**Kick-off memo: fibre laser cutting machine, 3000 x 1500 mm**

Small job shops buy in their laser-cut blanks because a machine for full sheets costs too much. We will sell them an open-table fibre laser cutting machine from our catalogue, 200 a year. It stands in the customer's interlocked laser room. Laser source, chiller and exhaust fan stand beside it and are not our task.

**It must do**
- Cut anywhere on a 3000 x 1500 mm sheet. Carry 700 kg, a 20 mm steel plate.
- Rapid moves of 80 m/min and 0.8 g on both horizontal axes; keep the cut within 0.1 mm of its path.
- Raise the head through at least 100 mm.
- Hold the sheet 650 to 850 mm above the floor. Plates arrive by crane at the end away from the controls and must not snag as they come down.
- Let one person remove scrap and slag without a crane or pit.
- Draw fume down at 0.3 m/s or more around the cut. The customer's fan gives 2000 m³/h through a 200 mm duct to EN 1506.

**It must fit**
- Floor space 5.2 x 3.2 m, controls included.
- At most 3.5 t, for the usual hired forklift. No foundation; at most 1 N/mm² under any foot.
- Three-phase 380 V, 8 kW without laser and chiller.
- Laser fibre with QBH plug, never bent tighter than 150 mm radius.

**Safety**
- At least 120 mm between moving parts and the controls (ISO 13854, arm).
- Emergency stops at the controls and at the loading end.
- Someone leaning on the edge of the controls with 800 N must do no damage.

**Money and means**
- Price 48,000 euros without source and chiller.
- We are a sheet-metal and machine-building shop. Special tooling may cost 15,000 euros in all. Our own router takes 2440 mm; longer machining is bought by the hour, so plan one visit per machine.

## Design

### Move the head, not the plate

A table that carries the sheet under a fixed head needs twice the sheet's length, over 6 m against the 5.2 m allowed. It would also have to accelerate 700 kg. The sheet therefore lies still and the head travels.

An arm held at one side would leave the other side open. With the beam section chosen below and a 49 kg carriage at 1.7 m, 0.8 g bends it sideways by 385 N x 1700³ / (3 x 69,000 x 35.8e6) = 0.26 mm, which fails the 0.1 mm target. A gantry on two rails 1900 mm apart bends 0.02 mm under the same carriage and about 0.04 mm with its own mass.

### A light beam pays for smaller motors

The beam is a 6063 extrusion, 180 x 208 mm after milling, with a cross of ribs inside and a 16 mm roof for the rail threads. It weighs 9370 mm² x 2 m x 2.7 = 51 kg. A steel tube of the same outline weighs 93 kg with 8 mm walls, which it needs to be milled on top and still hold the rail screws. The extrusion die is where the tooling money goes.

The whole gantry is estimated at 245 kg, so 0.8 g takes 245 x 7.85 = 1.92 kN. Each side has a 1.5 kW, 7.2 N m servo on a 5:1 reducer and a 30-tooth, module 2 helical pinion. It gives 7.2 x 5 x 0.95 / 0.0318 = 1.07 kN, or 2.15 kN for the pair without using overload. The steel beam would raise the need to 2.26 kN. The motors' own inertia adds 0.34 kN to either, so both call on overload, the light beam less. Peak reducer torque is 103 N m against a rating of 160.

With the motor at 2000 rpm the pinion runs at 80 m/min. A ball screw 3.4 m long with a 34 mm core whirls at about 810 rpm even with both ends fixed, but needs 2000 rpm at 40 mm lead. Linear motors would do the work, but the price rules them out.

The carriage has the same drive with a 1 kW motor: 716 N against 385 N needed. A cup in each reducer plate sinks the reducer through its saddle or carriage, so the middle of the teeth lies only 37 mm from the reducer's face. A jack screw draws each pinion into mesh.

The head rides on a 16 x 10 ball screw with a 400 W braked motor, which gives 718 N for a slide of about 6 kg. Two angular contact bearings hold the top of the screw; the lower bearing floats.

### A tube bed, machined once

A solid mineral-cast side, 150 x 550 x 4183 mm, weighs 0.83 t; a side of welded tubes weighs about 0.41 t. Two cast sides would bring the machine to about 3.9 t, and they need a mould. The bed is therefore S235 hollow section: 150 x 250 x 10 girders over 150 x 150 x 8 sills, with five posts a side.

Welding pulls the frame, so the rail bars on the girders, 25 mm thick when finished, carry stock for milling. After stress relief both sides are milled and drilled in one set-up, the one bought-in visit. Rails and racks are pushed against a 3 mm land, which sets them parallel without measuring. The welded beam is 2180 mm over its soles and fits our own router.

Eight 145 mm feet on M24 studs level the bed.

### Slats that slag can ruin cheaply

The plate lies on 61 toothed slats, 3 mm thick at 50 mm pitch, dropped into three combs. If only one slat in ten touches a bent plate, each carries 1.13 kN. Under a 1500 mm wide plate that is 0.75 N/mm. Over the longer span of 896 mm, the 37 mm left under the teeth sees 0.75 x 896² / 8 / 684 mm³ = 110 MPa, where S235 yields at 235. Slats, combs and the shields over the cross tubes are bare laser-cut steel, because all of them wear out.

A plate lowered at a slant would catch on the teeth. Twelve ball transfers on the rear deck take its tail first. They stand 57.5 mm above the slats, so finished sheets are lifted out, not slid.

Slag falls through six funnels into six wheeled trays, which pull out at the long sides.

### Fume from one bay at a time

Spread over the whole pit, 2000 m³/h gives 0.12 m/s. The pit is split into three bays and only the one under the nozzle is drawn on: 0.556 m³/s / (0.92 x 1.72 m) = 0.35 m/s. The cross tube behind each bay doubles as its suction header, with twelve 60 mm ports. Two poppet dampers on air cylinders connect it to the central duct. The price of this is 27 m/s through the two 114 mm damper ports, and a matching pressure loss.

### Running out of travel

A steel bar on each saddle's inner guard meets a buffer at either end of travel; 20 mm earlier, the far bar trips a limit switch. At full speed the gantry holds ½ x 245 x 1.333² = 218 J; the two buffers at one end take 260 J. The turning rotors come on top, so the margin is to be tested. They add about 39 J and leave 3 J. Drives that still push at their peak, three times the rated force, add 6.45 kN x 0.04 m = 258 J, so buffers for 300 J each in the same 40 mm are needed, on posts that bear their push. The present ones miss that case. Of the same foam and length they would be 61 mm thick, and slat ends and guards leave 43, so the kind and place of stronger ones have to be worked out. The carriage's buffers, 60 J at each end, miss it too: ½ x 49 x 1.333² = 44 J leaves 16 J, which its drive at a peak of 2.15 kN uses up in 8 mm. They must be made stronger as well. Pleated bellows cover rails and racks.

### Controls beside the gantry's path

The console stands on a bent 60 x 5 mm stainless tube at the front corner, outside the gantry's path. 800 N on the shelf's front edge twists the foot with 800 x 0.534 = 427 N m. Four M10 screws hold about 750 N m by friction.

### Lines, electrics and covers

Three cable chains of 200 mm bend radius carry power, signals, fibre, water, gas and oil. The electrics sit in a sealed bay at the rear, ventilated with filtered air. Water and gas stay outside it, in a vented space beside the far girder.

Most covers are 2 mm sheet, laser cut and folded: at 200 a year this needs no dies. Saddles, carriage and slide are milled from 6061 plate. Rails, racks, reducers, servos, cutting head, chains and switchgear are bought.

### Assembly and service

The order is bed, feet, rails and racks, dampers, trays, slats and electrics. The gantry follows: saddles, beam, carriage, the three rack drives, then the vertical unit, built on a bench. Lines go into the opened chains before hood and housing tops close. The bed's covers, the console and the ten front slats come last. The near leg is pinned to its saddle once the beam is square; the far one settles within its screws' clearance. Hatches reach the two motors in the end housings, the hood lifts off the other two, a door reaches the head, and the damper covers come off for cleaning. A pump oils the guides and the ball nut; the racks are greased by hand.

### Check against the brief

- **Cutting area:** met; 3010 x 1506 mm between switches. Across the sheet only 3 mm a side is spare.
- **700 kg:** met at the slats, missed at the balls. If half a plate's weight lands on one row of balls, each carries 58 kg of its rated 60, but only if all six share it evenly; to be tested. A stiff plate carried wholly on balls may rest on three, 700 / 3 = 233 kg each, so balls rated at 250 kg or more are needed. One such load takes the 4 mm deck past its yield point by a rough sum, so what bears the balls has to be worked out with them.
- **80 m/min:** met. **0.8 g:** the force is there only with overload. The motors' own inertia lifts the gantry's need to 1.92 x 257 / 218 = 2.26 kN, above the rated 2.15 kN but below the 6.45 kN peak, and bellows drag comes on top. The motors' heating over a working cycle has to be worked out; then to be tested.
- **0.1 mm:** to be tested. Beam bending of 0.04 and reducer play of 0.03 mm use most of it, so the pinions must be set almost free of play.
- **Head travel:** met, 124 mm between switches.
- **Sheet height:** met, 735 mm.
- **Loading and scrap:** scrap is provided for, loading is missed as drawn. The gantry parked at the front covers the first 0.7 m of the plate's place, so the plate must slide under it. Snagging and the push on a full tray are to be tested. Tilted by the balls, the plate drops its front edge 1 mm from slat to slat and catches. Balls rising between the slats must carry it in level; their lift, and its room among combs and funnels, have to be worked out. A 20 mm plate then passes 40 mm under the raised nozzle, with 30 mm a side between the gantry's legs. These stand upright for it: legs that slope in to the beam by 85 mm would leave only 4.
- **Fume:** 0.35 m/s on average over a bare bay. Above the 150 mm cross tubes there is no opening, so the worst place is to be tested, as is the fan's pressure. As drawn, the target is missed there. The tubes must be shallower to let air pass over them, each with a thin wall up to the slats to part the bays. 0.556 / (1.07 x 1.72) then gives a bare 0.30 m/s, which any leak undoes, so strips must also cover the outer 0.1 m of the slats on either side: 0.556 / (1.07 x 1.52) = 0.34 m/s, less leaks, which are to be measured. How shallow the tubes can be and still stiffen the bed and carry the fume has to be worked out, and how the strips keep clear of nozzle and plate. The 199 mm spigot fits the duct.
- **Floor space:** met, 4.67 x 2.92 m. Trays need room beside it when drawn.
- **Mass:** nominally 3.0 t, 3.1 t by parts estimate; to be weighed.
- **Floor pressure:** met; 0.6 N/mm² even if only four feet carry.
- **Power:** met; 4.4 kW of motors and a 0.2 kW supply. 380 V is 5% below the 400 V that the drives are rated for, within the usual 10%.
- **Fibre:** 200 mm in the chains, planned at 150 between them; to be checked on the first machine. The head takes the QBH plug.
- **120 mm gap:** met; 148 mm up to the buffers, and about 126 when a crash squeezes them by 40 mm. The console's arm reaches 407 mm out from the frame for this, as 25 mm less would leave about 106. Buffers that are overrun may give 53 mm before the gap falls below 120.
- **Emergency stops:** met, one on the console and one at each rear corner.
- **800 N lean:** to be tested. The foot's screws hold the twist; the plate between console and arm is the weak place. It is 12 mm thick: at 6 mm a rough sum reaches the yield point, and twice the thickness quarters the stress.
- **Bought-in machining:** met, one visit, for the bed.
- **Price and tooling:** not costed; the parts list has to be priced and the die quoted before release. Racks, tube bed, folded covers and a single die serve it.

The model that follows still lacks the changes to buffers, balls and their deck, cross tubes and slat ends, and each of them holds up its release.

design.py (build123d, millimetres) builds the pieces and their assembly, and ends with product, the parts list, where each made piece names the folder of its shop programs. Its other words: bodies: what moves as one, the first standing still; joins: how the copies of a body hold; joints: a tree, each at 0 in the pose drawn; holds_by: the pair that keeps a setting, or hand, or load; flexible: thin and springy; stops: copies that meet at the end of a range; couples: gears, screws, belts and cables; cables: drawn only; order: each copy with the way it comes from, and how far; show: about six seconds of the product at work; comes_out: pulls right out; slings: cloth or cord fast to two bodies; carries: the load of its use; yearly: how many are made in a year; spec: the ratings, loads, sizes and flows of such a product; drives: what moves each axis; tools: tool points with their payload; unit: two parts of one bought reducer or screw; tolerances: datums, sizes and fits that matter, by piece. Part 1 of 6:

FILE: design.py
"""Open-bed fibre laser cutter for 3000 x 1500 mm sheet. x runs from the nose to the rear; the console is on the -y (near) side."""
import math
from collections import defaultdict
from contextlib import contextmanager
from dataclasses import dataclass, replace

from build123d import *


UP, DOWN, FRONT, REAR, NEAR, FAR = (0, 0, 1), (0, 0, -1), (-1, 0, 0), (1, 0, 0), (0, -1, 0), (0, 1, 0)
BOTH = (-1, 1)
CUT = Mode.SUBTRACT

# ---------------------------------------------------------------- fixed covers
SKIN = 2  # sheet of most covers
LENGTH, HALF_WIDTH, TOP_Z, SKIRT_Z = 4400, 1130, 760, 95
NOSE_Z, NOSE_TOP_X, NOSE_LOW_X, NOSE_RADIUS = 270, 160, 90, 10
SEAM_REAR_Z, SEAM_LAP = 415, 24  # the seam between side cover and skirt climbs toward the rear
COVER_LIP, COVER_GAP, LONG_BEND = 28, 0.3, 5
PANEL_TOP_HALF, PANEL_LOW_HALF, PANEL_LOW_Z = 700, 300, 293  # front service panel
DECK_X, DECK_HALF, DECK_Z, DECK_T = 3490, 900, 770, 4
DECK_VENTS, DECK_VENT_PITCH, DECK_VENT_D, DECK_VENT_Z = 31, 54, 22, 738
BALL_ROWS, BALL_PITCH, BALLS_IN_ROW, BALL_HOLES = (3670, 3860), 252, 6, 56
REAR_HATCH, REAR_HATCH_Y, REAR_HATCH_Z, HATCH_LAP = (700, 470), 500, 401, 20
GASKET_T, GASKET_GAP, HATCH_FILTER_AT = 3, 2, (180, 40, SKIN)
GAS_HATCH, GAS_HATCH_AT = (300, 220), (4225, 580)
GLAND_Z, GLAND_D, LARGE_GLANDS, GLAND_L = 148, 16, {"mains": 25, "fibre": 32}, 27
# Cables enter the electrics bay. Fibre, water, gas and air enter the valve space beside it, in line with the Y chain
GLANDS = {"mains": (220, GLAND_Z), "laser control": (-300, GLAND_Z), "interlock": (550, GLAND_Z), "fibre": (1056, 185),
          "water in": (1086, 250), "water out": (1036, 250), "nitrogen": (1086, 430), "oxygen": (1086, 470), "air": (1036, 560)}
WATER_HOSE, GAS_HOSE, AIR_HOSE = 6, 8, 6
MAIN_SWITCH_YZ, FAN_YZ, FAN, FAN_HOLES = (220, 690), (0, 620), 120, 105
FAN_BORE, FILTER, FILTER_T, FILTER_FRAME = 114, 150, 22, 4
REAR_STOP_Y, REAR_STOP_Z = 780, 700  # an emergency stop at each corner of the loading end

# ---------------------------------------------------------------- bed
TUBE, TUBE_WALL, GIRDER_H, GIRDER_WALL, HEADER_H = 150, 8, 250, 10, 200
PIT_HALF = 860
SIDE_Y, OUTER_Y = PIT_HALF + TUBE / 2, PIT_HALF + TUBE
SILL_Z = 130
POST_Z, GIRDER_Z = SILL_Z + TUBE, SILL_Z + 2 * TUBE
GIRDER_TOP, HEADER_TOP = GIRDER_Z + GIRDER_H, GIRDER_Z + HEADER_H
BAY = 1070
STATIONS = [280 + BAY * k for k in range(4)] + [4030]
BAYS, BAY_CLEAR = [x + BAY / 2 for x in STATIONS[:3]], BAY - TUBE
POST_X = [STATIONS[0], *(x - 215 for x in STATIONS[1:4]), STATIONS[-1]]  # the dampers are drawn out beside the middle posts
PIT_X, TAIL_X = STATIONS[0] + TUBE / 2, STATIONS[-1] + TUBE / 2
END_T = 10
FRAME_X = (STATIONS[0] - TUBE / 2, LENGTH - SKIN - END_T)
SPINE_W, SPINE_H, SPINE_WALL = 80, 120, 8
PAD_X, PAD_W, PAD_T = (300, 4240), 80, 25
PAD_SEAM = 30  # each pad is two bars, butted this far from its middle: the router's table takes 2440
LAND_H = 3  # rails and racks are pushed against the milled sides of a raised land
PAD_Y, PAD_TOP = OUTER_Y - PAD_W / 2, GIRDER_TOP + PAD_T
COVER_POST, COVER_POST_AHEAD = (70, 20), 35
COVER_POST_Y = HALF_WIDTH - 2 * SKIN - COVER_POST[1] / 2
DUCT_W, DUCT_WALL, PLENUM_X, PLENUM, PLENUM_DEEP, SPIGOT_D, SPIGOT_L = 200, 3, 4200, 250, 100, 199, 130
DUCT_Z = POST_Z + TUBE / 2
PORT_D, PORT_Z, PORT_Y = 60, 564, range(150, 800, 120)
# Only the bay under the nozzle is drawn on. 2000 m3/h give 0.35 m/s over a bare bay, and 1 m/s in the gaps that a sheet leaves.
BRANCH_L, BRANCH_PORT_AT, DAMPER_PORT_D = 150, 66, 114
DAMPER_D, DAMPER_T, DAMPER_COVER_T, DAMPER_STROKE, DAMPER_SPARE = 134, 4, 4, 125, 2  # the disc seats with stroke to spare
DAMPER_LIFT = DAMPER_STROKE - DAMPER_SPARE
CYLINDER, CYLINDER_HOLES, CYLINDER_L, PISTON_ROD = 47, 32.5, 44 + DAMPER_STROKE, 12  # bore 32, to ISO 21287
FUNNEL_T, FUNNEL_Z, FUNNEL_H, FUNNEL_OUTLET = 3, 528, 400, (300, 260)
FUNNEL_Y, FUNNEL_W = (PIT_HALF + SPINE_W / 2) / 2, PIT_HALF - SPINE_W / 2
FUNNEL_MOUTH = (BAY_CLEAR - 5, FUNNEL_W - 5)  # less the sheet's own thickness, seen across its slope
SCRAP_TRAY, SCRAP_TRAY_Z, TRAY_LIP, TRAY_PLAY, LID_GAP = (800, 660, 75), 12, 41, 3, 6
WHEEL_D, WHEEL_W, WHEEL_BASE, AXLE_D = 60, 20, 540, 10
HANDLE_D, HANDLE_WALL, HANDLE_BEND, HANDLE_Y = 16, 2, 48, 1065
RUNNER_Z, RUNNER_T, RUNNER_HALF, RUNNER_FLARE = 72, 4, 1020, (25, 55, 34)  # flare: out, long, high
RUNNER_X = SCRAP_TRAY[0] / 2 + TRAY_LIP + TRAY_PLAY
SHIELD_T, SHIELD_Z, SHIELD_EAVE, SHIELD_GAP = 4, (586, 636, 666), 10, 2  # heights: foot, eaves, ridge
SLATS, SLAT_PITCH, SLAT_X, SLAT_T, SLAT_H, SLAT_TOP = 61, 50, 420, 3, 55, 735
SLAT_TEETH, SLAT_TOOTH_H, SLAT_HALF = 48, 18, 864
COMB_T, COMB_X, COMB_Z, SLOT_PLAY, SLAT_PLAY = 4, (364, 3446), (590, 718), 0.6, 2
SEAL_W, SEAL_T, SEAL_GAP = 12, 7, 5
SPIGOT_SEAL = (SPIGOT_D + 14, SPIGOT_D - 6, 25)  # outside, free bore, length
BAY_REAR, BAY_TOP, BAY_FLANGE = LENGTH - SKIN - SEAL_GAP, TOP_Z - SKIN - SEAL_GAP, 18
BAY_FLOOR_X, BAY_FLOOR_HALF, BAY_T = 4075, 900, 3

# ---------------------------------------------------------------- feet
FOOT_X, FOOT_Y = (265, 1340, 2410, 4000), 1060
FOOT_D, FOOT_RIM, FOOT_H, FOOT_BOSS, FOOT_THREAD, FOOT_STUD = 145, 14, 42, 50, 24, 160
FOOT_PLATE_W, FOOT_PLATE_T = 140, 20
FOOT_SOCKET_H, FOOT_NUT_H, FOOT_FLATS = 24, 12, 19
FOOT_PLATE_X = sorted([*FOOT_X, sum(FOOT_X[-2:]) / 2])  # the plate in the long span carries only a cover post

# ---------------------------------------------------------------- axes
GANTRY_X, CARRIAGE_Y, NOZZLE_Z = 1845, -40, 800
NOZZLE_X = -220  # from the middle of the beam, as all x on the gantry
Y_TRAVEL, X_TRAVEL, Z_TRAVEL, FOCUS_TRAVEL = 3050, 1530, 130, 20  # from stop to stop
WORK_X, NOZZLE_LOW = 400, 725  # the nozzle reaches worn slats; its height sensor keeps it off new ones
Y_RANGE = (WORK_X - GANTRY_X - NOZZLE_X, WORK_X - GANTRY_X - NOZZLE_X + Y_TRAVEL)
X_RANGE = (-X_TRAVEL / 2 - CARRIAGE_Y, X_TRAVEL / 2 - CARRIAGE_Y)
Z_RANGE = (NOZZLE_LOW - NOZZLE_Z, NOZZLE_LOW - NOZZLE_Z + Z_TRAVEL)


@dataclass(frozen=True)
class Guide:
    """A profile rail and its block, to ISO 12090-1."""
    length: float
    width: float
    rail_h: float
    pitch: float
    screw: int
    sink: float
    height: float
    gap: float
    block_w: float
    block_l: float
    steel_l: float
    holes: float
    deep: float


Y_GUIDE = Guide(3600, 28, 26, 80, 8, 12, 45, 6, 60, 97.4, 70, 40, 10)  # size 30
X_GUIDE = Guide(1740, 23, 22, 60, 6, 9, 40, 5.5, 48, 84, 58, 35, 8)  # size 25
Z_GUIDE = Guide(290, 15, 15, 60, 4, 5.3, 28, 4.3, 34, 61.4, 39.4, 26, 5)  # size 15

# ---------------------------------------------------------------- rack drive, alike on Y and X
MODULE, TEETH, RACK_PITCH, PRESSURE_ANGLE, BACKLASH = 2, 30, 20 / 3, 20, 0.1
HELIX = math.acos(math.pi * MODULE / RACK_PITCH)  # 19.53 degrees
FLANK = math.atan(math.tan(math.radians(PRESSURE_ANGLE)) / math.cos(HELIX))
PITCH_R = TEETH * RACK_PITCH / (2 * math.pi)
RACK, RACK_L, RACK_HOLES, RACK_HOLE_PITCH, RACK_HOLE_Y = 24, 860, 7, 125, -13
RACK_DROP = 75  # from the seat of the reducer plate down to the seat of the rack
PINION_Z, PINION_HUB, PINION_HUB_TOP = 2 - RACK_DROP, 42, -30
SHAFT_D, SHAFT_L, SHAFT_TIGHT, KEY, KEY_L, END_WASHER_D, END_WASHER_T = 22, 36, 0.015, 6, 32, 32, 6
SHAFT_END, KEY_Z = PINION_HUB_TOP - SHAFT_L, PINION_HUB_TOP - SHAFT_L / 2
REDUCER_PLATE, REDUCER_PLATE_T, REDUCER_PLATE_HOLES, MESH_SLOT = 120, 15, 96, 13
SLOT_WASHER = (16, 8.4, 1.6)  # ISO 7089: outside, bore, thickness
# A cup under the plate sinks the reducer through the saddle: the middle of the teeth lies 37 from its face.
CUP_D, CUP_BORE, CUP_FLOOR, REDUCER_FACE, PINION_OPENING, OUT_OF_MESH = 98, 91, 10, -24, 104, 4.5
REDUCER_D, REDUCER_PILOT, REDUCER_PCD, ADAPTER_PCD = 90, 60, 78, 74
CARRIER_Z, INPUT_Z = (REDUCER_FACE + 25, REDUCER_FACE + 47), (REDUCER_FACE + 55, REDUCER_FACE + 65)
REDUCER_TOP, ADAPTER_TOP = REDUCER_FACE + 85, REDUCER_FACE + 125
MOTOR, MOTOR_PILOT, MOTOR_PCD, MOTOR_SHAFT_L, Y_MOTOR_L, X_MOTOR_L = 130, 110, 145, 55, 170, 150
JACK_BLOCK, JACK_Y = (44, 16, 16), -73
STOP_BLOCK, BUFFER_D, BUFFER_L, BUFFER_Z = (45, 30, 30), 32, 40, 19
Y_BUFFER_D, Y_BUFFER_L, BUFFER_POST_H = 40, 60, 45  # 245 kg at 80 m/min are 218 J; two buffers take 260 J in 40 mm
SWITCH, SWITCH_GAP = (34, 18, 18), 2  # it senses steel that passes its -y face
Y_TRIP, X_TRIP = 20, 12  # how far ahead of the buffers the switches trip
CORNER = 3  # corner radius of milled plates
LEAD_IN = 0.5

# ---------------------------------------------------------------- gantry
RAIL_Y, Y_RAIL_MID, Y_BLOCK_X, Y_DRIVE_X, Y_PITCH_LINE, Y_RACK_X, Y_RACKS = 950, 2270, (-60, 310), 245, 1006, 550, 4
SADDLE_X, SADDLE_Y, SADDLE_T = (-113, 363), (913, 1098), 30
SADDLE_Z = PAD_TOP + Y_GUIDE.height
SADDLE_TOP = SADDLE_Z + SADDLE_T
CABLE_WINDOW, CABLE_WINDOW_AT, CABLE_WINDOW_R = (40, 90), (325, 1044), 9
WIPER_T, GUARD_T, STRIKER_BAR, STRIKER_BAR_Z = 5, 6, 35, 704
GUARD_Y = SADDLE_Y[0] - GUARD_T
Y_BUFFER_Y, Y_SWITCH_Y = GUARD_Y + 1 - Y_BUFFER_D / 2, GUARD_Y + SWITCH_GAP + SWITCH[1] / 2
Y_LAND = (RAIL_Y + Y_GUIDE.width / 2 - PAD_Y, Y_PITCH_LINE + MODULE - RACK - PAD_Y)
PINION_GUARD, PINION_GUARD_Z = (84, 86, 44), 700
BEAM_W, BEAM_HALF, BEAM_Z, BEAM_TOP = 180, 1000, 882, 1090
BEAM_ROOF, BEAM_WALL, BEAM_RIB, BEAM_FILLET = 16, 8, 6, 4
BEAM_STOCK, BEAM_SEAT_HALF, BEAM_LAND_HALF = 4, 955, 900  # the milled seats end short of the welded end plates
LEG_T, LEG_Y, LEG_LOW_Z, WEB_T = 12, 780, 782, 5  # upright legs leave 30 beside a plate that passes on the balls
SOLE_HALF, SOLE_Y, SOLE_T, DOWEL_D, DOWEL_L = 113, (900, 1090), 17, 8, 30
DOWELS = [(x, 1060) for x in (-30, 30)]  # on the near side; the far sole finds its place on its screws' clearance
X_RAIL_X, X_BLOCK_Y, X_PITCH_LINE, X_STOP_X, STRIKER_Y, X_SWITCH_X = 75, 47.5, -27, 15, 87, -11
X_LAND = (X_GUIDE.width / 2 - X_RAIL_X, X_PITCH_LINE + MODULE - RACK)
HOUSING_X, HOUSING_Y, HOUSING_TOP, HOUSING_CREASE, HOUSING_LOW = (-155, 475), (885, 1175), 1175, 935, 778
HOUSING_TAPER_X, HOUSING_TAPER_Y, CHAIN_NOTCH_Y = 36, 63, 1120
MOTOR_HATCH, MOTOR_HATCH_Z = (570, 176), 1060
HOUSING_TOP_T, HOUSING_FLOOR_T = 3, 5
HOUSING_RIM = HOUSING_TOP - HOUSING_TOP_T
TOWER_AT, TOWER_D, TOWER_POLE, TOWER_BASE, TOWER_TIER, TOWER_CAP = (195, -1007), 70, 60, 102, 47, 21
# A fold closes to 1.1 with its stiffener: 133 in all on Y and 106 on X, where bottomed buffers leave 162 and 115. Full travel opens the folds to 78 %.
Y_BELLOWS_Y, Y_BELLOWS_TOP, Y_BELLOWS = 1001, 756, dict(width=182, height=42, pleat=24, folds=88)
X_BELLOWS_TOP, X_BELLOWS = 1150, dict(width=216, height=67, pleat=17, folds=64)
FABRIC, STIFFENER, BELLOWS_FRAME, BELLOWS_CUFF = 0.3, 0.5, 2, 18

# ---------------------------------------------------------------- cable chains
CHAIN_W, CHAIN_H, CHAIN_R, CHAIN_LINK, CHAIN_TAB, CHAIN_HOLES = 76, 50, 200, 62, 30, 40
CHAIN_WALL = 1.5
OPEN_LINKS = 110  # under the hood the last links have no lids, so that the fibre sweeps from chain to chain
X_CHAIN_X, X_CHAIN_Z, X_CHAIN_BEND, X_CHAIN_ENDS = 362, 1213, -403, (40, -20)  # ends: fixed, moving
Y_CHAIN_Y, Y_CHAIN_Z, Y_CHAIN_BEND, Y_CHAIN_ENDS = 1056, 398, 1350, (2300, 1995)
Z_CHAIN_BEND, Z_CHAIN_ENDS = 1453, (1410, 1340)
CHAIN_IN, CHAIN_OUT = CHAIN_R - CHAIN_H / 2, CHAIN_R + CHAIN_H / 2
TROUGH_X, TROUGH_W, TROUGH_H, TROUGH_T = (700, 3900), 92, 36, 3
TRAY_HALF, TRAY_W, TRAY_BRACKET_Y = 880, 92, (-680, -40, 600)
HANGER_X, HANGER_T, ANCHOR_W, ANCHOR_T = (120, 182), 4, 70, 5

# ---------------------------------------------------------------- carriage and Z unit
CARRIAGE_X, CARRIAGE_HALF = (-111, 112), 90
CARRIAGE_Z, CARRIAGE_TOP = BEAM_TOP + X_GUIDE.height, BEAM_TOP + RACK_DROP
KNEE_Y, KNEE_T, KNEE_TAIL = 74, 15, 16
Z_BASE_T, Z_BASE_Z, CHANNEL_W, CHANNEL_DEEP = 34, (910, 1256), 66, 24
Z_RAIL_X = CARRIAGE_X[0] - Z_BASE_T
Z_RAIL_Y, Z_RAIL_MID, Z_BLOCK_Z, Z_SWITCH_Y = 52, 1055, (1020, 1110), 80
Z_TRIP = 3  # how far ahead of the stop rings a block's steel body trips its switch
Z_SWITCH_Z = [round(z + travel + e * (Z_GUIDE.steel_l / 2 - Z_TRIP)) for z, travel, e in zip(Z_BLOCK_Z, Z_RANGE, BOTH)]
Z_LAND = (Z_GUIDE.width / 2 - Z_RAIL_Y, Z_RAIL_Y - Z_GUIDE.width / 2)
SLIDE_BACK, SLIDE_T, SLIDE_HALF, SLIDE_Z = Z_RAIL_X - Z_GUIDE.height, 12, 74, (950, 1150)
SLIDE_FACE = SLIDE_BACK - SLIDE_T
SCREW_D, SCREW_LEAD, SCREW_L, SCREW_HEIGHT, SHOULDER_Z = 16, 10, 214, 25, 1182
SCREW_X = Z_RAIL_X + CHANNEL_DEEP - SCREW_HEIGHT
NUT_D, NUT_L, NUT_FLANGE, NUT_FLANGE_T, NUT_PCD, NUT_HOUSING_H = 28, 57, 48, 10, 38, 40
NUT_BORE = NUT_D + 0.5  # the nut finds its place on the screw before its flange is tightened
BEARING_7001, BEARING_6000 = (12, 28, 8), (10, 26, 8)
BEARING_BLOCK_X, BEARING_LIP, BEARING_LIP_D = (-21, SCREW_HEIGHT), 9, 22
BEARING_BLOCK_W = CHANNEL_W - 0.1  # the channel lines both blocks up
FLOATING_BLOCK_Z, FLOATING_SEAT, CAP_T, SPACER_D, SPACER_L, STOP_RING_T = (-14, 6), 15, 4, 17, 6, 6
PAIR_H = 2 * BEARING_7001[2]
PAIR_SEAT = PAIR_H - 0.4  # the pair stands proud, so that the cap clamps its outer rings
NUT_Z = SHOULDER_Z - BEARING_LIP - STOP_RING_T - Z_RANGE[1] - NUT_FLANGE_T  # seat of the nut's flange
Z_MOTOR, Z_MOTOR_PILOT, Z_MOTOR_PCD, Z_MOTOR_L, Z_SHAFT_D, Z_SHAFT_L, MOTOR_PLATE = 60, 50, 70, 150, 14, 30, (70, 124, 12)
Z_DOWEL_D, Z_DOWEL_L, Z_DOWELS = 4, 20, [(18, y) for y in (-40, 40)]
MAST_T, MAST_W, MAST_Z = 10, 60, 1105
HEAD, HEAD_Z, HEAD_PLATE_T, BEAM_BORE = 70, (90, 295), 8, 30  # heights over the nozzle tip
WINDOW_Z, FOCAL_LENGTH, COLLIMATOR_LENS_Z, QBH_Z, LENS_CELL = 104, 150, 310, 410, (44, 30)
WINDOW_T, WINDOW_APERTURE, GAS_WAY_D, GAS_WAY_Y, GAS_WAY_Z = 5, 26, 5, 28, 94

# ---------------------------------------------------------------- Z cover and hood
Z_COVER_INNER = CARRIAGE_HALF + COVER_GAP  # the welded cover slips over the carriage
Z_COVER_HALF = Z_COVER_INNER + SKIN
HOOD_HALF = Z_COVER_HALF + COVER_GAP + SKIN  # the welded hood slips over the cover
Z_COVER_FRONT, Z_COVER_LOW = -298, 908
Z_DOOR, Z_DOOR_Z = (174, 330), 1073  # the front comes off, to centre the beam and to change the head or its window
Z_COVER_BACK = [(115, 1128), (115, 1168), (92, 1168), (92, 1266), (459, 1368), (459, 1462)]
HOOD = [(-302, 1240), (-302, 1476), (135, 1557), (463, 1472), (463, 1444)]
HOOD_LAP, HOOD_SLOT = 22, (-250, 205)

# ---------------------------------------------------------------- console
CONSOLE_KNEE = (120, -1511, 890)
CONSOLE_HALF, SHELF_L, SHELF_T, SCREEN_LEAN, SCREEN_L, CONSOLE_TOP_W, SHELF_RADIUS = 230, 354, 54, 28.5, 406, 73, 22
CONSOLE_BACK_T, BRACKET_T, RIB_T, LUG = 4, 12, 6, 16
SCREEN, SCREEN_AT = (340, 306), (-28, 199)
DISPLAY_DEEP, WELL_CABLE_WAY, GROMMET_D, BACK_GROMMET_D = 30, (86, -140), 25, 60
BUTTON_X, STOP_BUTTON_Y, BUTTON_Y, BUTTON_HOLE = 184, 320, (43, 108, 173, 238), 22.3  # IEC 60947-5-1 holes
WELL, WELL_X, WELL_DEEP = (240, 420), -194, 14
KEYBOARD, KEYBOARD_AT, MOUSE, MOUSE_AT = (172, 315, 26), (-221, 20), (115, 60, 38), (-222, -174)
ARM_D, ARM_WALL, ARM_X, ARM_Y, ARM_Z, ARM_HOLE = 60, 5, 300, -1417, 338, 70
ARM_BEND = 60  # the tightest mandrel bend
SOCKET_BORE, ARM_FLANGE_D, ARM_FLANGE_T, ARM_SPIGOT, CABLE_HOLE = 60.3, 100, 14, 4, 40
ARM_FOOT, ARM_FOOT_T, ARM_PAD_T, ARM_SLOT = (80, 120), 12, 15, 62
ARM_TOP = CONSOLE_KNEE[2] - SHELF_T - ARM_FLANGE_T + ARM_SPIGOT

# ---------------------------------------------------------------- electrics
E_PANEL_Y, E_PANEL_Z, E_PANEL_T, PANEL_LUG = (140, 840), (140, 582), 4, 30
UNITS = {  # width, height, depth; places (y, z) on the panels
    "Servo drive": ((85, 160, 180), [(750, 460), (640, 460), (530, 460)]),
    "Z servo drive": ((60, 160, 150), [(430, 460)]),
    "Mains filter": ((70, 160, 85), [(320, 460)]),
    "Industrial PC": ((240, 160, 90), [(-300, 460)]),
    "Height controller": ((110, 160, 60), [(-500, 460)]),
    "Power supply": ((215, 115, 30), [(-690, 460)]),
}
VALVE_BLOCKS = {"Gas valve block": ((130, 70, 80), 4160), "Air valve block": ((90, 70, 80), 4300)}  # width, height, depth; place (x) outside the far girder
LANE, HARNESS_X, HARNESS_Z = 13, 4245, 315  # pitch of the lines in a harness or chain; where the harness leaves the bay
CABLE_ENTRY, ENTRY_WINDOW, LEAD_GLAND_X, LEAD_GLAND_Z = (110, 66, 8), (72, 46), (4200, 4228), 700
DIN_RAIL_AT, DIN_RAIL_L = (430, 230), 480
MODULES = {  # width, height, depth; places (y) on the rail
    "Terminal strip": ((60, 56, 48), [250]),
    "Circuit breaker": ((54, 82, 74), [330]),
    "Control breaker": ((18, 82, 74), [372]),
    "Contactor": ((45, 78, 92), [410, 470]),
    "Safety relay": ((23, 100, 114), [550]),
}
BOARD, BOARD_AT, BOARD_HOLE_D, STANDOFF_L, STANDOFF_D = (180, 100, 1.6), (-500, 236), 3.2, 12, 4.2
BOARD_POSTS = [(x, y) for x in (-85, 0, 85) for y in (-45, 45)]
BOARD_TERMINALS = {"supply": (-72, 1), "buttons": (-24, 1), "sensor box": (19, 1), "controller": (56, 1),  # x along the upper (1) or lower edge
                   "safety relay": (-70, -1), "valves": (-50, -1), "tower": (-20, -1), "dampers": (46, -1), "fan": (70, -1)}
TERMINAL_INSET, EARTH_STUD, EARTH_TAG_T, LOCK_WASHER_T = 7, (6, 16), 1, 0.7
OIL_PUMP, OIL_PUMP_AT, SENSOR_BOX, SENSOR_BOX_AT = (130, 150, 100), (300, 978), (54, 100, 30), (780, 985)
OILER, SADDLE_OILER_AT, CARRIAGE_OILER_Z, SLIDE_OILER_AT = (24, 60, 20), (150, 1035), 1232, (62, 1037)
SADDLE_OIL_WAY, CARRIAGE_OIL_WAYS = (174, 960), [(x, y) for x in (-88, 80) for y in (-12, 12)]

# ---------------------------------------------------------------- metric screws
PITCH = {3: 0.5, 4: 0.7, 5: 0.8, 6: 1, 8: 1.25, 10: 1.5, 24: 3}
CLEARANCE = {3: 3.4, 4: 4.5, 5: 5.5, 6: 6.6, 8: 9, 10: 11, 24: 26}
CLINCH = {4: (5.4, 7.9, 2), 5: (6.4, 8.7, 2), 6: (8.7, 11, 4)}  # clinch nuts: shank, body, height
COUNTERBORE = {4: 8, 5: 10, 6: 11, 8: 14}
CAP, BUTTON, SUNK, GRUB = "ISO4762", "ISO7380", "ISO10642", "ISO4026"
SCREW_KINDS = {CAP: "Cap", BUTTON: "Button", SUNK: "Countersunk"}
HEADS = {  # head diameter, head height, key
    CAP: {3: (5.5, 3, 2.5), 4: (7, 4, 3), 5: (8.5, 5, 4), 6: (10, 6, 5), 8: (13, 8, 6), 10: (16, 10, 8)},
    BUTTON: {4: (7.6, 2.2, 2.5), 5: (9.5, 2.75, 3), 6: (10.5, 3.3, 4)},
    SUNK: {8: (17.92, 4.96, 5)},
}


@dataclass(frozen=True)
class Screws:
    """A pattern of like screws. Each seat is under a head, its z toward the head; grip is from there to the tapped face.
    Screws and dowels on rails, racks and all that moves are set in threadlocker."""
    norm: str
    d: int
    length: int
    grip: float
    seats: tuple

    def on(self, *frames):
        return replace(self, seats=tuple(frame * seat for frame in frames for seat in self.seats))

    def seen_from(self, frame):
        return self.on(frame.inverse())

    @property
    def name(self):
        return f"{SCREW_KINDS[self.norm]} screw M{self.d}x{self.length}"


def facing(point, way, across=None):
    return Plane(point, x_dir=across, z_dir=way).location


def screws(norm, d, length, grip, way, points):
    return Screws(norm, d, length, grip, tuple(facing(p, way) for p in points))


def mirrored(norm, d, length, grip, way, points):
    """A pattern on the far side, and its mirror image on the near side."""
    return Screws(norm, d, length, grip, tuple(facing((x, s * y, z), (way[0], s * way[1], way[2])) for s in BOTH for x, y, z in points))


def row(count, pitch):
    return [(k - (count - 1) / 2) * pitch for k in range(count)]


def corners(across_x, across_y, z):
    return [(i * across_x / 2, j * across_y / 2, z) for i in BOTH for j in BOTH]


def bolt_circle(pcd, z):
    return corners(pcd / math.sqrt(2), pcd / math.sqrt(2), z)


def seam_z(x):
    return NOSE_Z + (SEAM_REAR_Z - NOSE_Z) * x / LENGTH


def nose_x(z):
    return NOSE_TOP_X * (z - NOSE_Z) / (TOP_Z - NOSE_Z)


def hood_edge_z(x):
    (x0, z0), (x1, z1) = HOOD[0], HOOD[-1]
    return z0 + (z1 - z0) * (x - x0) / (x1 - x0)


# ---------------------------------------------------------------- datums
HALF_TURN = Rot(0, 0, 180)
GANTRY = Pos(GANTRY_X, 0, 0)
CARRIAGE = GANTRY * Pos(0, CARRIAGE_Y, 0)
GIRDERS = [Pos(FRAME_X[0], s * SIDE_Y, GIRDER_Z + GIRDER_H / 2) for s in BOTH]
HEADERS = [Pos(x, 0, GIRDER_Z + HEADER_H / 2) for x in STATIONS]
CROSS_SILLS = [Pos(x, 0, SILL_Z + TUBE / 2) for x in STATIONS]
PADS = [Pos(sum(PAD_X) / 2, s * PAD_Y, PAD_TOP - PAD_T / 2) * Rot(0, 0, 90 - 90 * s) for s in BOTH]
END_PLATES = [Pos(x, s * SIDE_Y, SILL_Z) for x in (FRAME_X[0] - END_T, FRAME_X[1]) for s in BOTH]
ANCHORS = [Pos(x, s * Y_BELLOWS_Y, GIRDER_TOP) for x in (PAD_X[0] - END_T, PAD_X[1]) for s in BOTH]
COVER_POST_X = [x - COVER_POST_AHEAD for x in FOOT_PLATE_X]
COVER_POSTS = [Pos(x, s * COVER_POST_Y, SILL_Z) for s in BOTH for x in COVER_POST_X]
FEET = [Pos(x, s * FOOT_Y, 0) for s in BOTH for x in FOOT_X]
COMBS = [Pos(0, y, 0) for y in (-PIT_HALF, SPINE_W / 2, PIT_HALF - COMB_T)]
TROUGH = Pos(TROUGH_X[0], OUTER_Y + TROUGH_W / 2, Y_CHAIN_Z - CHAIN_OUT - TROUGH_T)
BALLS = [Pos(x, y, DECK_Z) * Rot(0, 0, 90) for x in BALL_ROWS for y in row(BALLS_IN_ROW, BALL_PITCH)]
REAR_WALL = facing((LENGTH, 0, 0), REAR, FAR)
REAR_OPENINGS = [REAR_WALL * Pos(s * REAR_HATCH_Y, REAR_HATCH_Z) for s in BOTH]
REAR_HATCHES = [opening * Pos(0, 0, GASKET_GAP) for opening in REAR_OPENINGS]
REAR_STOPS = [REAR_WALL * Pos(s * REAR_STOP_Y, REAR_STOP_Z) for s in BOTH]
GAS_HATCH_PLACE = facing((GAS_HATCH_AT[0], HALF_WIDTH, GAS_HATCH_AT[1]), FAR, FRONT)
VALVE_PLACES = {name: facing((x, OUTER_Y, GLANDS["air"][1]), FAR, FRONT) for name, (_, x) in VALVE_BLOCKS.items()}
CABLE_ENTRIES = [facing((HARNESS_X, s * (PIT_HALF - BAY_T), HARNESS_Z), (0, -s, 0), REAR) for s in BOTH]
LEAD_GLANDS = [facing((x, PIT_HALF - BAY_T, LEAD_GLAND_Z), NEAR, REAR) for x in LEAD_GLAND_X]
CELLS = [Pos(x, s * FUNNEL_Y, 0) * Rot(0, 0, 90 - 90 * s) for s in BOTH for x in BAYS]  # y points out of the bed
# A damper's datum is the middle of its seat on the duct, with z outward and y up. Each bay is drawn on by the header behind it.
DAMPERS = {f"{side} damper {k}": facing((x, s * DUCT_W / 2, DUCT_Z), (0, s, 0), (-s, 0, 0)) for s, side in zip(BOTH, ("near", "far")) for k, x in enumerate(STATIONS[1:4], 1)}
CYLINDER_FACE, DAMPER_LUG_X = BRANCH_L + DAMPER_COVER_T, row(2, DUCT_W + PANEL_LUG)
E_PANEL = facing((TAIL_X + LUG + E_PANEL_T, 0, 0), REAR, FAR)
PANEL_LUGS = [facing((TAIL_X + LUG, s * y, z), FRONT) for s in BOTH for y in (158, 822) for z in (240, 565)]
BOARD_PLACE = E_PANEL * Pos(*BOARD_AT, STANDOFF_L - E_PANEL_T)
BAY_FLOOR = Pos(BAY_FLOOR_X, 0, SILL_Z)
# An earth point's datum is on the bare spot under its tag, with x along the tag.
HATCH_EARTH = facing((0, 60, 0), DOWN, NEAR)
EARTH_POINTS = {"drive panel": E_PANEL * Pos(160, 165), "control panel": E_PANEL * Pos(-160, 165), "bed": Pos(4300, 0, SILL_Z) * Rot(0, 0, 90),
                "rear cover": facing((LENGTH - SKIN, 60, 175), FRONT, FAR), "near hatch": REAR_HATCHES[0] * HATCH_EARTH, "far hatch": REAR_HATCHES[1] * HATCH_EARTH}
GANTRY_EARTH = GANTRY * facing((70, BEAM_HALF + LEG_T, 1102), FAR, REAR)

Y_RAILS = [Pos(Y_RAIL_MID, s * RAIL_Y, PAD_TOP) for s in BOTH]
Y_BLOCKS = [GANTRY * Pos(x, s * RAIL_Y, PAD_TOP) for x in Y_BLOCK_X for s in BOTH]
X_RAILS = [GANTRY * Pos(s * X_RAIL_X, 0, BEAM_TOP) * Rot(0, 0, 90) for s in BOTH]
X_BLOCKS = [rail * Pos(CARRIAGE_Y + s * X_BLOCK_Y, 0) for s in BOTH for rail in X_RAILS]
Z_RAILS = [CARRIAGE * facing((Z_RAIL_X, s * Z_RAIL_Y, Z_RAIL_MID), FRONT, UP) for s in BOTH]
Z_BLOCKS = [rail * Pos(z - Z_RAIL_MID, 0) for z in Z_BLOCK_Z for rail in Z_RAILS]
# A drive's datum is under its reducer plate; its rack lies toward -y.
Y_DRIVES = [GANTRY * Pos(Y_DRIVE_X, s * (Y_PITCH_LINE + PITCH_R), SADDLE_TOP) * Rot(0, 0, 90 - 90 * s) for s in BOTH]
X_DRIVE = CARRIAGE * Pos(X_PITCH_LINE + PITCH_R, 0, CARRIAGE_TOP) * Rot(0, 0, -90)
DRIVE_OPENING = Pos(0, OUT_OF_MESH / 2)  # a drive is lowered clear of its rack, then drawn into mesh
Y_RACK_PLACES = [Pos(Y_RACK_X + (k + 0.5) * RACK_L, s * Y_PITCH_LINE, PAD_TOP) * Rot(0, 0, 90 - 90 * s) for s in BOTH for k in range(Y_RACKS)]
X_RACK_PLACES = [GANTRY * Pos(X_PITCH_LINE, y, BEAM_TOP) * Rot(0, 0, -90) for y in row(2, RACK_L)]
WIPER_FACES = (GANTRY_X + SADDLE_X[0] - WIPER_T, GANTRY_X + SADDLE_X[1] + WIPER_T)
Y_ENDS = [x + travel for x, travel in zip(WIPER_FACES, Y_RANGE)]
X_END = X_TRAVEL / 2 + STRIKER_Y
Y_STOPS = [Pos(x + e * Y_BUFFER_L, s * Y_BUFFER_Y, GIRDER_TOP) * Rot(0, 0, 90 + 90 * e) for x, e in zip(Y_ENDS, BOTH) for s in BOTH]
X_STOPS = [GANTRY * Pos(X_STOP_X, s * (X_END + BUFFER_L), BEAM_TOP) * Rot(0, 0, -90 * s) for s in BOTH]
STRIKERS = [CARRIAGE * facing((X_STOP_X, s * (STRIKER_Y - STOP_BLOCK[0]), CARRIAGE_Z), DOWN, (0, -s, 0)) for s in BOTH]
Y_SWITCHES = [Pos(x - e * Y_TRIP, Y_SWITCH_Y, GIRDER_TOP) for x, e in zip(Y_ENDS, BOTH)]
X_SWITCHES = [GANTRY * Pos(X_SWITCH_X, s * (X_END - X_TRIP), BEAM_TOP) * Rot(0, 0, 90) for s in BOTH]
Z_SWITCHES = [CARRIAGE * facing((Z_RAIL_X, Z_SWITCH_Y, z), FRONT, UP) for z in Z_SWITCH_Z]

SADDLES = [GANTRY * Pos(0, s * RAIL_Y, SADDLE_Z) for s in BOTH]
WIPERS = [Pos(x - e * WIPER_T / 2, s * RAIL_Y, PAD_TOP) * Rot(0, 0, 90 - 90 * s) for x, e in zip(WIPER_FACES, BOTH) for s in BOTH]
GUARDS = [GANTRY * facing((sum(SADDLE_X) / 2, s * SADDLE_Y[0], SADDLE_Z + SADDLE_T / 2), (0, -s, 0), (s, 0, 0)) for s in BOTH]
STRIKER_BARS = [guard * Pos(0, STRIKER_BAR_Z - guard.position.Z, GUARD_T) for guard in GUARDS]
PINION_GUARDS = [GANTRY * Pos(Y_DRIVE_X, s * (SADDLE_Y[1] + SKIN), PINION_GUARD_Z) * Rot(0, 0, 90 - 90 * s) for s in BOTH]
SADDLE_OILERS = [GANTRY * Pos(SADDLE_OILER_AT[0], s * SADDLE_OILER_AT[1], SADDLE_TOP) for s in BOTH]
HANGER = GANTRY * Pos(0, Y_CHAIN_Y, SADDLE_Z)
BEAM = GANTRY * Pos(0, 0, BEAM_Z)
BEAM_BACK = GANTRY * facing((BEAM_W / 2, 0, 0), REAR, FAR)
GANTRY_ENDS = [GANTRY * HALF_TURN, GANTRY]
SOLES = [end * Pos(0, SOLE_Y[0], SADDLE_TOP) for end in GANTRY_ENDS]
BEAM_ENDS = [end * Pos(0, BEAM_HALF, SADDLE_TOP + SOLE_T) for end in GANTRY_ENDS]
TRAY_Z = X_CHAIN_Z - CHAIN_OUT - TROUGH_T
TRAY = GANTRY * Pos(X_CHAIN_X, -TRAY_HALF, TRAY_Z) * Rot(0, 0, 90)
TRAY_BRACKETS = [GANTRY * Pos(BEAM_W / 2, y, TRAY_Z) for y in TRAY_BRACKET_Y]
MOTOR_HATCHES = [GANTRY * facing((sum(HOUSING_X) / 2, s * HOUSING_Y[1], MOTOR_HATCH_Z), (0, s, 0), REAR) for s in BOTH]
HOUSING_FLOORS = [GANTRY * Pos(0, s * (HOUSING_Y[0] + SKIN), SADDLE_TOP + HOUSING_FLOOR_T / 2) * Rot(90 - 90 * s, 0, 0) for s in BOTH]
HOUSING_LUGS = [GANTRY * facing((x - e * (SKIN + LUG / 2), s * y, HOUSING_RIM), DOWN, REAR)
                for x, e in zip(HOUSING_X, BOTH) for y in (HOUSING_Y[0] + 25, HOUSING_Y[1] - 25) for s in BOTH]
TOWER = GANTRY * Pos(*TOWER_AT, HOUSING_TOP)

CARRIAGE_PLATE = CARRIAGE * Pos(0, 0, CARRIAGE_Z)
KNEES = [CARRIAGE * Pos(CARRIAGE_X[0], s * KNEE_Y, CARRIAGE_TOP) for s in BOTH]
Z_BASE = CARRIAGE * facing((CARRIAGE_X[0], 0, Z_BASE_Z[0]), FRONT, UP)
CARRIAGE_OILER = CARRIAGE * facing((CARRIAGE_X[0], 0, CARRIAGE_OILER_Z), REAR, UP)
SLIDE = CARRIAGE * facing((SLIDE_BACK, 0, SLIDE_Z[0]), FRONT, UP)
MAST = CARRIAGE * facing((SLIDE_FACE, 0, MAST_Z), FRONT, UP)
SLIDE_OILER = CARRIAGE * facing((SLIDE_FACE, *SLIDE_OILER_AT), FRONT, NEAR)
Z_DOOR_PLACE = facing((Z_COVER_FRONT, 0, Z_DOOR_Z), FRONT, NEAR)  # on the carriage
SHOULDER = CARRIAGE * Pos(SCREW_X, 0, SHOULDER_Z)
SCREW_TAIL = SHOULDER * Pos(0, 0, -SCREW_L)
NUT = CARRIAGE * Pos(SCREW_X, 0, NUT_Z)
Z_MOTOR_SEAT = CARRIAGE * Pos(SCREW_X, 0, Z_BASE_Z[1] + MOTOR_PLATE[2])
Z_DOWEL_PLACES = [Z_MOTOR_SEAT * Pos(*p, -MOTOR_PLATE[2] - Z_DOWEL_L / 2) for p in Z_DOWELS]
TIP = CARRIAGE * Pos(NOZZLE_X, 0, NOZZLE_Z)
CHAIN_SHELF = CARRIAGE * Pos(X_CHAIN_X, 0, X_CHAIN_Z + CHAIN_IN)
CHAIN_ANCHOR = CARRIAGE * facing((NOZZLE_X + CHAIN_R + CHAIN_IN, 0, Z_CHAIN_ENDS[0] - ANCHOR_W / 2), REAR, UP)
# A chain's datum is the centre of its bend; both runs point to +x, the fixed one at -y.
Y_CHAIN = facing((Y_CHAIN_BEND, Y_CHAIN_Y, Y_CHAIN_Z), NEAR, REAR)
X_CHAIN = GANTRY * facing((X_CHAIN_X, X_CHAIN_BEND, X_CHAIN_Z), REAR, FAR)
Z_CHAIN = CARRIAGE * facing((NOZZLE_X + CHAIN_R, 0, Z_CHAIN_BEND), FAR, DOWN)
Y_RUNS = [x - Y_CHAIN_BEND for x in Y_CHAIN_ENDS]
X_RUNS = [y - X_CHAIN_BEND for y in X_CHAIN_ENDS]
Z_RUNS = [Z_CHAIN_BEND - z for z in Z_CHAIN_ENDS]

LEAN = math.radians(SCREEN_LEAN)
CONSOLE = Pos(*CONSOLE_KNEE)
CONSOLE_H, CONSOLE_DEEP = SCREEN_L * math.cos(LEAN), CONSOLE_TOP_W * math.cos(LEAN)
SCREEN_FACE = facing((0, 0, 0), (-math.cos(LEAN), 0, math.sin(LEAN)), NEAR)  # on the console
LUG_Y = CONSOLE_HALF - SKIN - LUG / 2
LUGS = [Pos(x, s * LUG_Y, CONSOLE_BACK_T - SHELF_T) for x in (-270, 0) for s in BOTH]  # on the console
LUGS += [SCREEN_FACE * Pos(s * LUG_Y, 380, CONSOLE_BACK_T - CONSOLE_DEEP) for s in BOTH]
ARM_HEAD = Pos(ARM_X - CONSOLE_KNEE[0], ARM_Y - CONSOLE_KNEE[1], -SHELF_T)  # on the console
ARM_ROOT = Pos(ARM_X, -OUTER_Y, ARM_Z)
ARM_PAD = ARM_ROOT * Plane.XZ.location
ARM_WAY = facing((ARM_X, -HALF_WIDTH, ARM_Z), NEAR, REAR)
DISPLAY_STUDS = corners(SCREEN[0] - 60, SCREEN[1] + 32, 0)

# ---------------------------------------------------------------- screw patterns
WALL_SCREW_Z = HEADER_TOP - 24
SIDE_LAP_SCREWS = mirrored(BUTTON, 6, 12, 2 * SKIN, FAR, [(x, HALF_WIDTH, round(seam_z(x) + SEAM_LAP / 2)) for x in COVER_POST_X])
SKIRT_SCREWS = mirrored(BUTTON, 6, 12, SKIN, FAR, [(x, HALF_WIDTH - SKIN, SILL_Z + 60) for x in COVER_POST_X])
POST_TOP_SCREWS = mirrored(BUTTON, 6, 12, SKIN, UP, [(x, COVER_POST_Y, TOP_Z) for x in COVER_POST_X])
ANCHOR_TOP_SCREWS = screws(BUTTON, 5, 10, SKIN, UP, [(END_T / 2, 0, TOP_Z - GIRDER_TOP)])
FRONT_SKIRT_SCREWS = mirrored(BUTTON, 6, 10, SKIN, FRONT, [(FRAME_X[0] - END_T - SKIN, SIDE_Y + y, 320) for y in (-40, 40)])
REAR_COVER_SCREWS = mirrored(BUTTON, 6, 12, SKIN, REAR, [(LENGTH, SIDE_Y, z) for z in (205, 555)])
NOSE_SCREWS = mirrored(BUTTON, 4, 8, SKIN, UP, [(48, 160, NOSE_Z + SKIN)])
PIT_WALL_SCREWS = mirrored(BUTTON, 6, 12, SKIN, REAR, [(PIT_X + SKIN, 780, WALL_SCREW_Z)])
FRONT_PANEL_SCREWS = mirrored(BUTTON, 6, 12, 2 * SKIN, REAR, [(PIT_X + 2 * SKIN, y, WALL_SCREW_Z) for y in (240, 600)])
DECK_FRONT_SCREWS = mirrored(BUTTON, 6, 12, DECK_T, UP, [(DECK_X - 26, y, HEADER_TOP + DECK_T) for y in (260, 760)])
DECK_REAR_SCREWS = mirrored(BUTTON, 6, 10, BAY_T, REAR, [(TAIL_X + BAY_T, y, DECK_Z - 60) for y in (100, 430, 760)])
BALL_SCREWS = screws(BUTTON, 4, 6, 1.5, UP, [(x, 0, 1.5) for x in row(2, BALL_HOLES)])
COMB_HOLE_X = [x + d for x in BAYS for d in (-300, 300)]
SIDE_COMB_SCREWS = mirrored(CAP, 8, 12, COMB_T, NEAR, [(x, PIT_HALF - COMB_T, WALL_SCREW_Z) for x in COMB_HOLE_X])
MID_COMB_SCREWS = screws(CAP, 8, 12, COMB_T, FAR, [(x, SPINE_W / 2 + COMB_T, WALL_SCREW_Z) for x in COMB_HOLE_X])
HEADER_SHIELD_SCREWS = mirrored(CAP, 8, 12, SHIELD_T, REAR, [(TUBE / 2 + SHIELD_T, y, WALL_SCREW_Z) for y in (200, 700)])
SPINE_SHIELD_SCREWS = screws(CAP, 8, 12, SHIELD_T, NEAR, [(x, -SPINE_W / 2 - SHIELD_T, WALL_SCREW_Z) for x in row(2, 500)])
DAMPER_COVER_SCREWS = screws(CAP, 6, 16, DAMPER_COVER_T, UP, [(x, 0, CYLINDER_FACE) for x in DAMPER_LUG_X])
CYLINDER_SCREWS = screws(CAP, 6, 16, DAMPER_COVER_T, DOWN, corners(CYLINDER_HOLES, CYLINDER_HOLES, BRANCH_L))
DAMPER_SCREW = screws(CAP, 8, 16, DAMPER_T, DOWN, [(0, 0, 0)])
REAR_HATCH_SCREWS = screws(BUTTON, 4, 10, SKIN + GASKET_GAP, UP,
                           [(x, y, SKIN) for x in row(3, (REAR_HATCH[0] - HATCH_LAP) / 2) for y in row(3, (REAR_HATCH[1] - HATCH_LAP) / 2) if x or y])
GAS_HATCH_SCREWS = screws(BUTTON, 4, 8, SKIN, UP, corners(GAS_HATCH[0] - HATCH_LAP, GAS_HATCH[1] - HATCH_LAP, SKIN))
ENTRY_SCREWS = screws(BUTTON, 4, 12, CABLE_ENTRY[2], UP, corners(CABLE_ENTRY[0] - 16, CABLE_ENTRY[1] - 16, CABLE_ENTRY[2]))
FILTER_SCREWS = screws(BUTTON, 4, 12, FILTER_FRAME, UP, corners(FAN_HOLES, FAN_HOLES, FILTER_FRAME))
FAN_SCREWS = replace(FILTER_SCREWS, grip=FILTER_FRAME + SKIN)
E_PANEL_SCREWS = screws(BUTTON, 6, 12, E_PANEL_T, DOWN, [(0, 0, -E_PANEL_T)]).on(*PANEL_LUGS)
EARTH_SCREW = screws(BUTTON, 6, 12, EARTH_TAG_T + LOCK_WASHER_T, UP, [(0, 0, EARTH_TAG_T + LOCK_WASHER_T)]).on(GANTRY_EARTH)
DIN_RAIL_SCREWS = screws(BUTTON, 4, 8, 1, UP, [(x, 0, 1) for x in row(2, DIN_RAIL_L - 24)])
BOARD_SCREWS = screws(CAP, 3, 8, BOARD[2], UP, [(*p, BOARD[2]) for p in BOARD_POSTS])


def ear_screws(size, length=8):
    return screws(BUTTON, 4, length, 3, UP, [(0, y, 3) for y in row(2, size[1] + 16)])


def rail_screws(guide, length):
    grip = guide.rail_h - guide.sink
    return screws(CAP, guide.screw, length, grip, UP, [(x, 0, grip) for x in row(math.ceil(guide.length / guide.pitch), guide.pitch)])


def block_screws(guide, length, grip):
    return screws(CAP, guide.screw, length, grip, UP, corners(guide.holes, guide.holes, guide.height + grip))


def chain_screws(run, wall_y, way):
    """Two screws through the end tab of a chain's run; the tab lies on its seat at wall_y."""
    return screws(BUTTON, 5, 8, CHAIN_WALL, (0, way, 0), [(run + CHAIN_TAB / 2, wall_y + way * CHAIN_WALL, z) for z in row(2, CHAIN_HOLES)])


def bellows_screws(size, length=8, grip=BELLOWS_FRAME):
    return screws(BUTTON, 5, length, grip, REAR, [(BELLOWS_FRAME, y, -size["pleat"] / 2) for y in row(2, size["width"] - 70)])


Y_RAIL_SCREWS, X_RAIL_SCREWS, Z_RAIL_SCREWS = rail_screws(Y_GUIDE, 30), rail_screws(X_GUIDE, 25), rail_screws(Z_GUIDE, 20)
Y_BLOCK_SCREWS, X_BLOCK_SCREWS, Z_BLOCK_SCREWS = block_screws(Y_GUIDE, 30, 21), block_screws(X_GUIDE, 35, 28), block_screws(Z_GUIDE, 12, 7.6)
RACK_SCREWS = screws(CAP, 6, 30, 17, UP, [(x, RACK_HOLE_Y, 17) for x in row(RACK_HOLES, RACK_HOLE_PITCH)])
STOP_SCREWS = screws(CAP, 6, 35, 23, UP, [(x, 0, 23) for x in (-23, -37)])
BUFFER_STUD = screws(GRUB, 6, 10, 0, REAR, [(0, 0, BUFFER_Z)])
Y_BUFFER_STUD = screws(GRUB, 8, 16, 0, REAR, [(0, 0, STRIKER_BAR_Z - GIRDER_TOP)])
SWITCH_SCREWS = screws(CAP, 3, 20, 14, UP, [(x, 0, 14) for x in row(2, 20)])
REDUCER_SCREWS = screws(CAP, 6, 20, CUP_FLOOR, DOWN, bolt_circle(REDUCER_PCD, REDUCER_FACE - CUP_FLOOR))
REDUCER_PLATE_SCREWS = screws(CAP, 8, 30, REDUCER_PLATE_T, UP, corners(REDUCER_PLATE_HOLES, REDUCER_PLATE_HOLES, REDUCER_PLATE_T))
ADAPTER_SCREWS = screws(CAP, 5, 20, 10, UP, bolt_circle(ADAPTER_PCD, REDUCER_TOP + 10))

MOTOR_SCREWS = screws(CAP, 8, 25, 12, UP, bolt_circle(MOTOR_PCD, 12))
PINION_SCREW = screws(SUNK, 8, 20, SHAFT_END - PINION_Z, DOWN, [(0, 0, PINION_Z)])
JACK_BLOCK_SCREWS = screws(CAP, 5, 25, JACK_BLOCK[2], UP, [(x, JACK_Y, JACK_BLOCK[2]) for x in row(2, 28)])
JACK_GRIP = JACK_BLOCK[1] / 2 - JACK_Y - REDUCER_PLATE / 2
JACK_SCREW = screws(CAP, 6, 30, JACK_GRIP, NEAR, [(0, JACK_Y - JACK_BLOCK[1] / 2, REDUCER_PLATE_T / 2)])
WIPER_HOLES = [(y, SADDLE_Z + SADDLE_T / 2 - PAD_TOP) for y in (0, 120)]
WIPER_SCREWS = [mirrored(BUTTON, 5, 12, WIPER_T, (e, 0, 0), [(x, RAIL_Y + y, PAD_TOP + z) for y, z in WIPER_HOLES]) for x, e in zip(WIPER_FACES, BOTH)]
GUARD_SCREWS = screws(BUTTON, 6, 16, GUARD_T, UP, [(x, 0, GUARD_T) for x in row(7, 45)])
STRIKER_BAR_SCREWS = screws(BUTTON, 6, 16, GUARD_T, DOWN, [(x, 8, -GUARD_T) for x in row(7, 70)])
PINION_GUARD_SCREWS = screws(BUTTON, 4, 8, SKIN, FAR, [(x, 0, SADDLE_TOP - 11 - PINION_GUARD_Z) for x in row(2, PINION_GUARD[0] - 20)])
OILER_SCREWS = ear_screws(OILER, 12)
VALVE_SCREWS = [ear_screws(size, 12).on(VALVE_PLACES[name]) for name, (size, _) in VALVE_BLOCKS.items()]
HANGER_SCREWS = screws(CAP, 6, 30, 21, UP, [(x, 10, 21) for x in (HANGER_X[0] + 12, HANGER_X[1] - 12)])
SOLE_SCREWS = mirrored(CAP, 8, 35, SOLE_T, UP, [(s * x, y, SADDLE_TOP + SOLE_T) for s in BOTH for x, y in ((103, 990), (70, 1060))]).on(GANTRY)
TRAY_BRACKET_SCREWS = screws(BUTTON, 6, 12, TROUGH_T, REAR, [(TROUGH_T, 24, z) for z in (-30, -72)])
HOUSING_FLOOR_SCREWS = mirrored(CAP, 6, 16, HOUSING_FLOOR_T, UP, [(350, y, SADDLE_TOP + HOUSING_FLOOR_T) for y in (926, 986)]).on(GANTRY)
HOUSING_LUG_SCREWS = screws(BUTTON, 5, 10, HOUSING_TOP_T, DOWN, [(0, 0, -HOUSING_TOP_T)]).on(*HOUSING_LUGS)
HOUSING_SCREWS = mirrored(BUTTON, 6, 12, HOUSING_TOP_T, UP, [(x, BEAM_HALF + LEG_T / 2, HOUSING_TOP) for x in (-95, 95)]).on(GANTRY)
MOTOR_HATCH_SCREWS = screws(BUTTON, 4, 8, SKIN, UP, corners(MOTOR_HATCH[0] - HATCH_LAP, MOTOR_HATCH[1] - HATCH_LAP, SKIN))
TOWER_SCREWS = screws(BUTTON, 4, 12, 5, UP, bolt_circle(52, 5))
KNEE_FOOT_SCREWS = mirrored(CAP, 6, 25, KNEE_TAIL, UP, [(x, KNEE_Y, CARRIAGE_TOP + KNEE_TAIL) for x in (-32, -8)]).on(CARRIAGE)
KNEE_FACE_SCREWS = mirrored(CAP, 6, 35, 25, FRONT, [(CARRIAGE_X[0] - 25, KNEE_Y, z) for z in (1216, 1240)]).on(CARRIAGE)
Z_BASE_SCREWS = mirrored(CAP, 8, 35, 23, FRONT, [(CARRIAGE_X[0] - 23, 77, CARRIAGE_TOP - 14)]).on(CARRIAGE)
BEARING_BLOCK_GRIP = 38
FIXED_BLOCK_SCREWS = mirrored(CAP, 5, 45, BEARING_BLOCK_GRIP, FRONT, [(SCREW_HEIGHT - BEARING_BLOCK_GRIP, 24, 2)])
FLOATING_BLOCK_SCREWS = FIXED_BLOCK_SCREWS.on(Pos(0, 0, -6))
CAP_SCREWS = screws(CAP, 4, 12, CAP_T, UP, corners(28, 28, PAIR_H + CAP_T))
NUT_SCREWS = screws(BUTTON, 5, 20, NUT_FLANGE_T, UP, bolt_circle(NUT_PCD, NUT_FLANGE_T))  # low heads leave the upper stop ring its stroke
NUT_HOUSING_SCREWS = mirrored(CAP, 5, 16, 6.5, FRONT, [(SLIDE_BACK - SCREW_X - 6.5, 22, z) for z in (-10, -30)])
MOTOR_PLATE_SCREWS = mirrored(CAP, 6, 25, MOTOR_PLATE[2], UP, [(x, 50, 0) for x in (10, 26)])
Z_MOTOR_SCREWS = screws(CAP, 5, 16, 7, UP, bolt_circle(Z_MOTOR_PCD, 7))
MAST_SCREWS = screws(CAP, 5, 20, MAST_T, UP, [(x, y, MAST_T) for x in (14, 34) for y in row(2, 40)])
HEAD_SCREWS = mirrored(CAP, 5, 16, HEAD_PLATE_T, FRONT, [(HEAD / 2 - HEAD_PLATE_T, 42, z) for z in (170, 270)])
Z_COVER_SCREWS = mirrored(BUTTON, 5, 10, SKIN + COVER_GAP, FAR, [(CARRIAGE_X[0] - Z_BASE_T / 2, Z_COVER_HALF, z) for z in (975, 1110)]).on(CARRIAGE)
Z_DOOR_SCREWS = screws(BUTTON, 4, 8, SKIN, UP, corners(Z_DOOR[0] - HATCH_LAP, Z_DOOR[1] - HATCH_LAP, SKIN))
HOOD_SCREWS = mirrored(BUTTON, 4, 8, SKIN + COVER_GAP, FAR, [(x, HOOD_HALF, round(hood_edge_z(x) + HOOD_LAP / 2)) for x in (-210, 260)]).on(CARRIAGE)
Y_CHAIN_SCREWS = [chain_screws(Y_RUNS[0], -CHAIN_OUT, 1), chain_screws(Y_RUNS[1], CHAIN_IN, 1)]
X_CHAIN_SCREWS = [chain_screws(X_RUNS[0], -CHAIN_OUT, 1), chain_screws(X_RUNS[1], CHAIN_IN, 1)]
Z_CHAIN_SCREWS = [chain_screws(Z_RUNS[0], -CHAIN_IN, -1), chain_screws(Z_RUNS[1], CHAIN_IN, 1)]
# Each end of a bellows has a datum on top of its frame, with x into the pleats.
Y_BELLOWS_FIXED = [Pos(x, s * Y_BELLOWS_Y, Y_BELLOWS_TOP) * Rot(0, 0, 90 + 90 * e) for x, e in zip(PAD_X, BOTH) for s in BOTH]
Y_BELLOWS_MOVING = [Pos(x, s * Y_BELLOWS_Y, Y_BELLOWS_TOP) * Rot(0, 0, 90 - 90 * e) for x, e in zip(WIPER_FACES, BOTH) for s in BOTH]
X_BELLOWS_FIXED = [GANTRY * Pos(0, s * BEAM_HALF, X_BELLOWS_TOP) * Rot(0, 0, -90 * s) for s in BOTH]
X_BELLOWS_MOVING = [CARRIAGE * Pos(0, s * Z_COVER_HALF, X_BELLOWS_TOP) * Rot(0, 0, 90 * s) for s in BOTH]
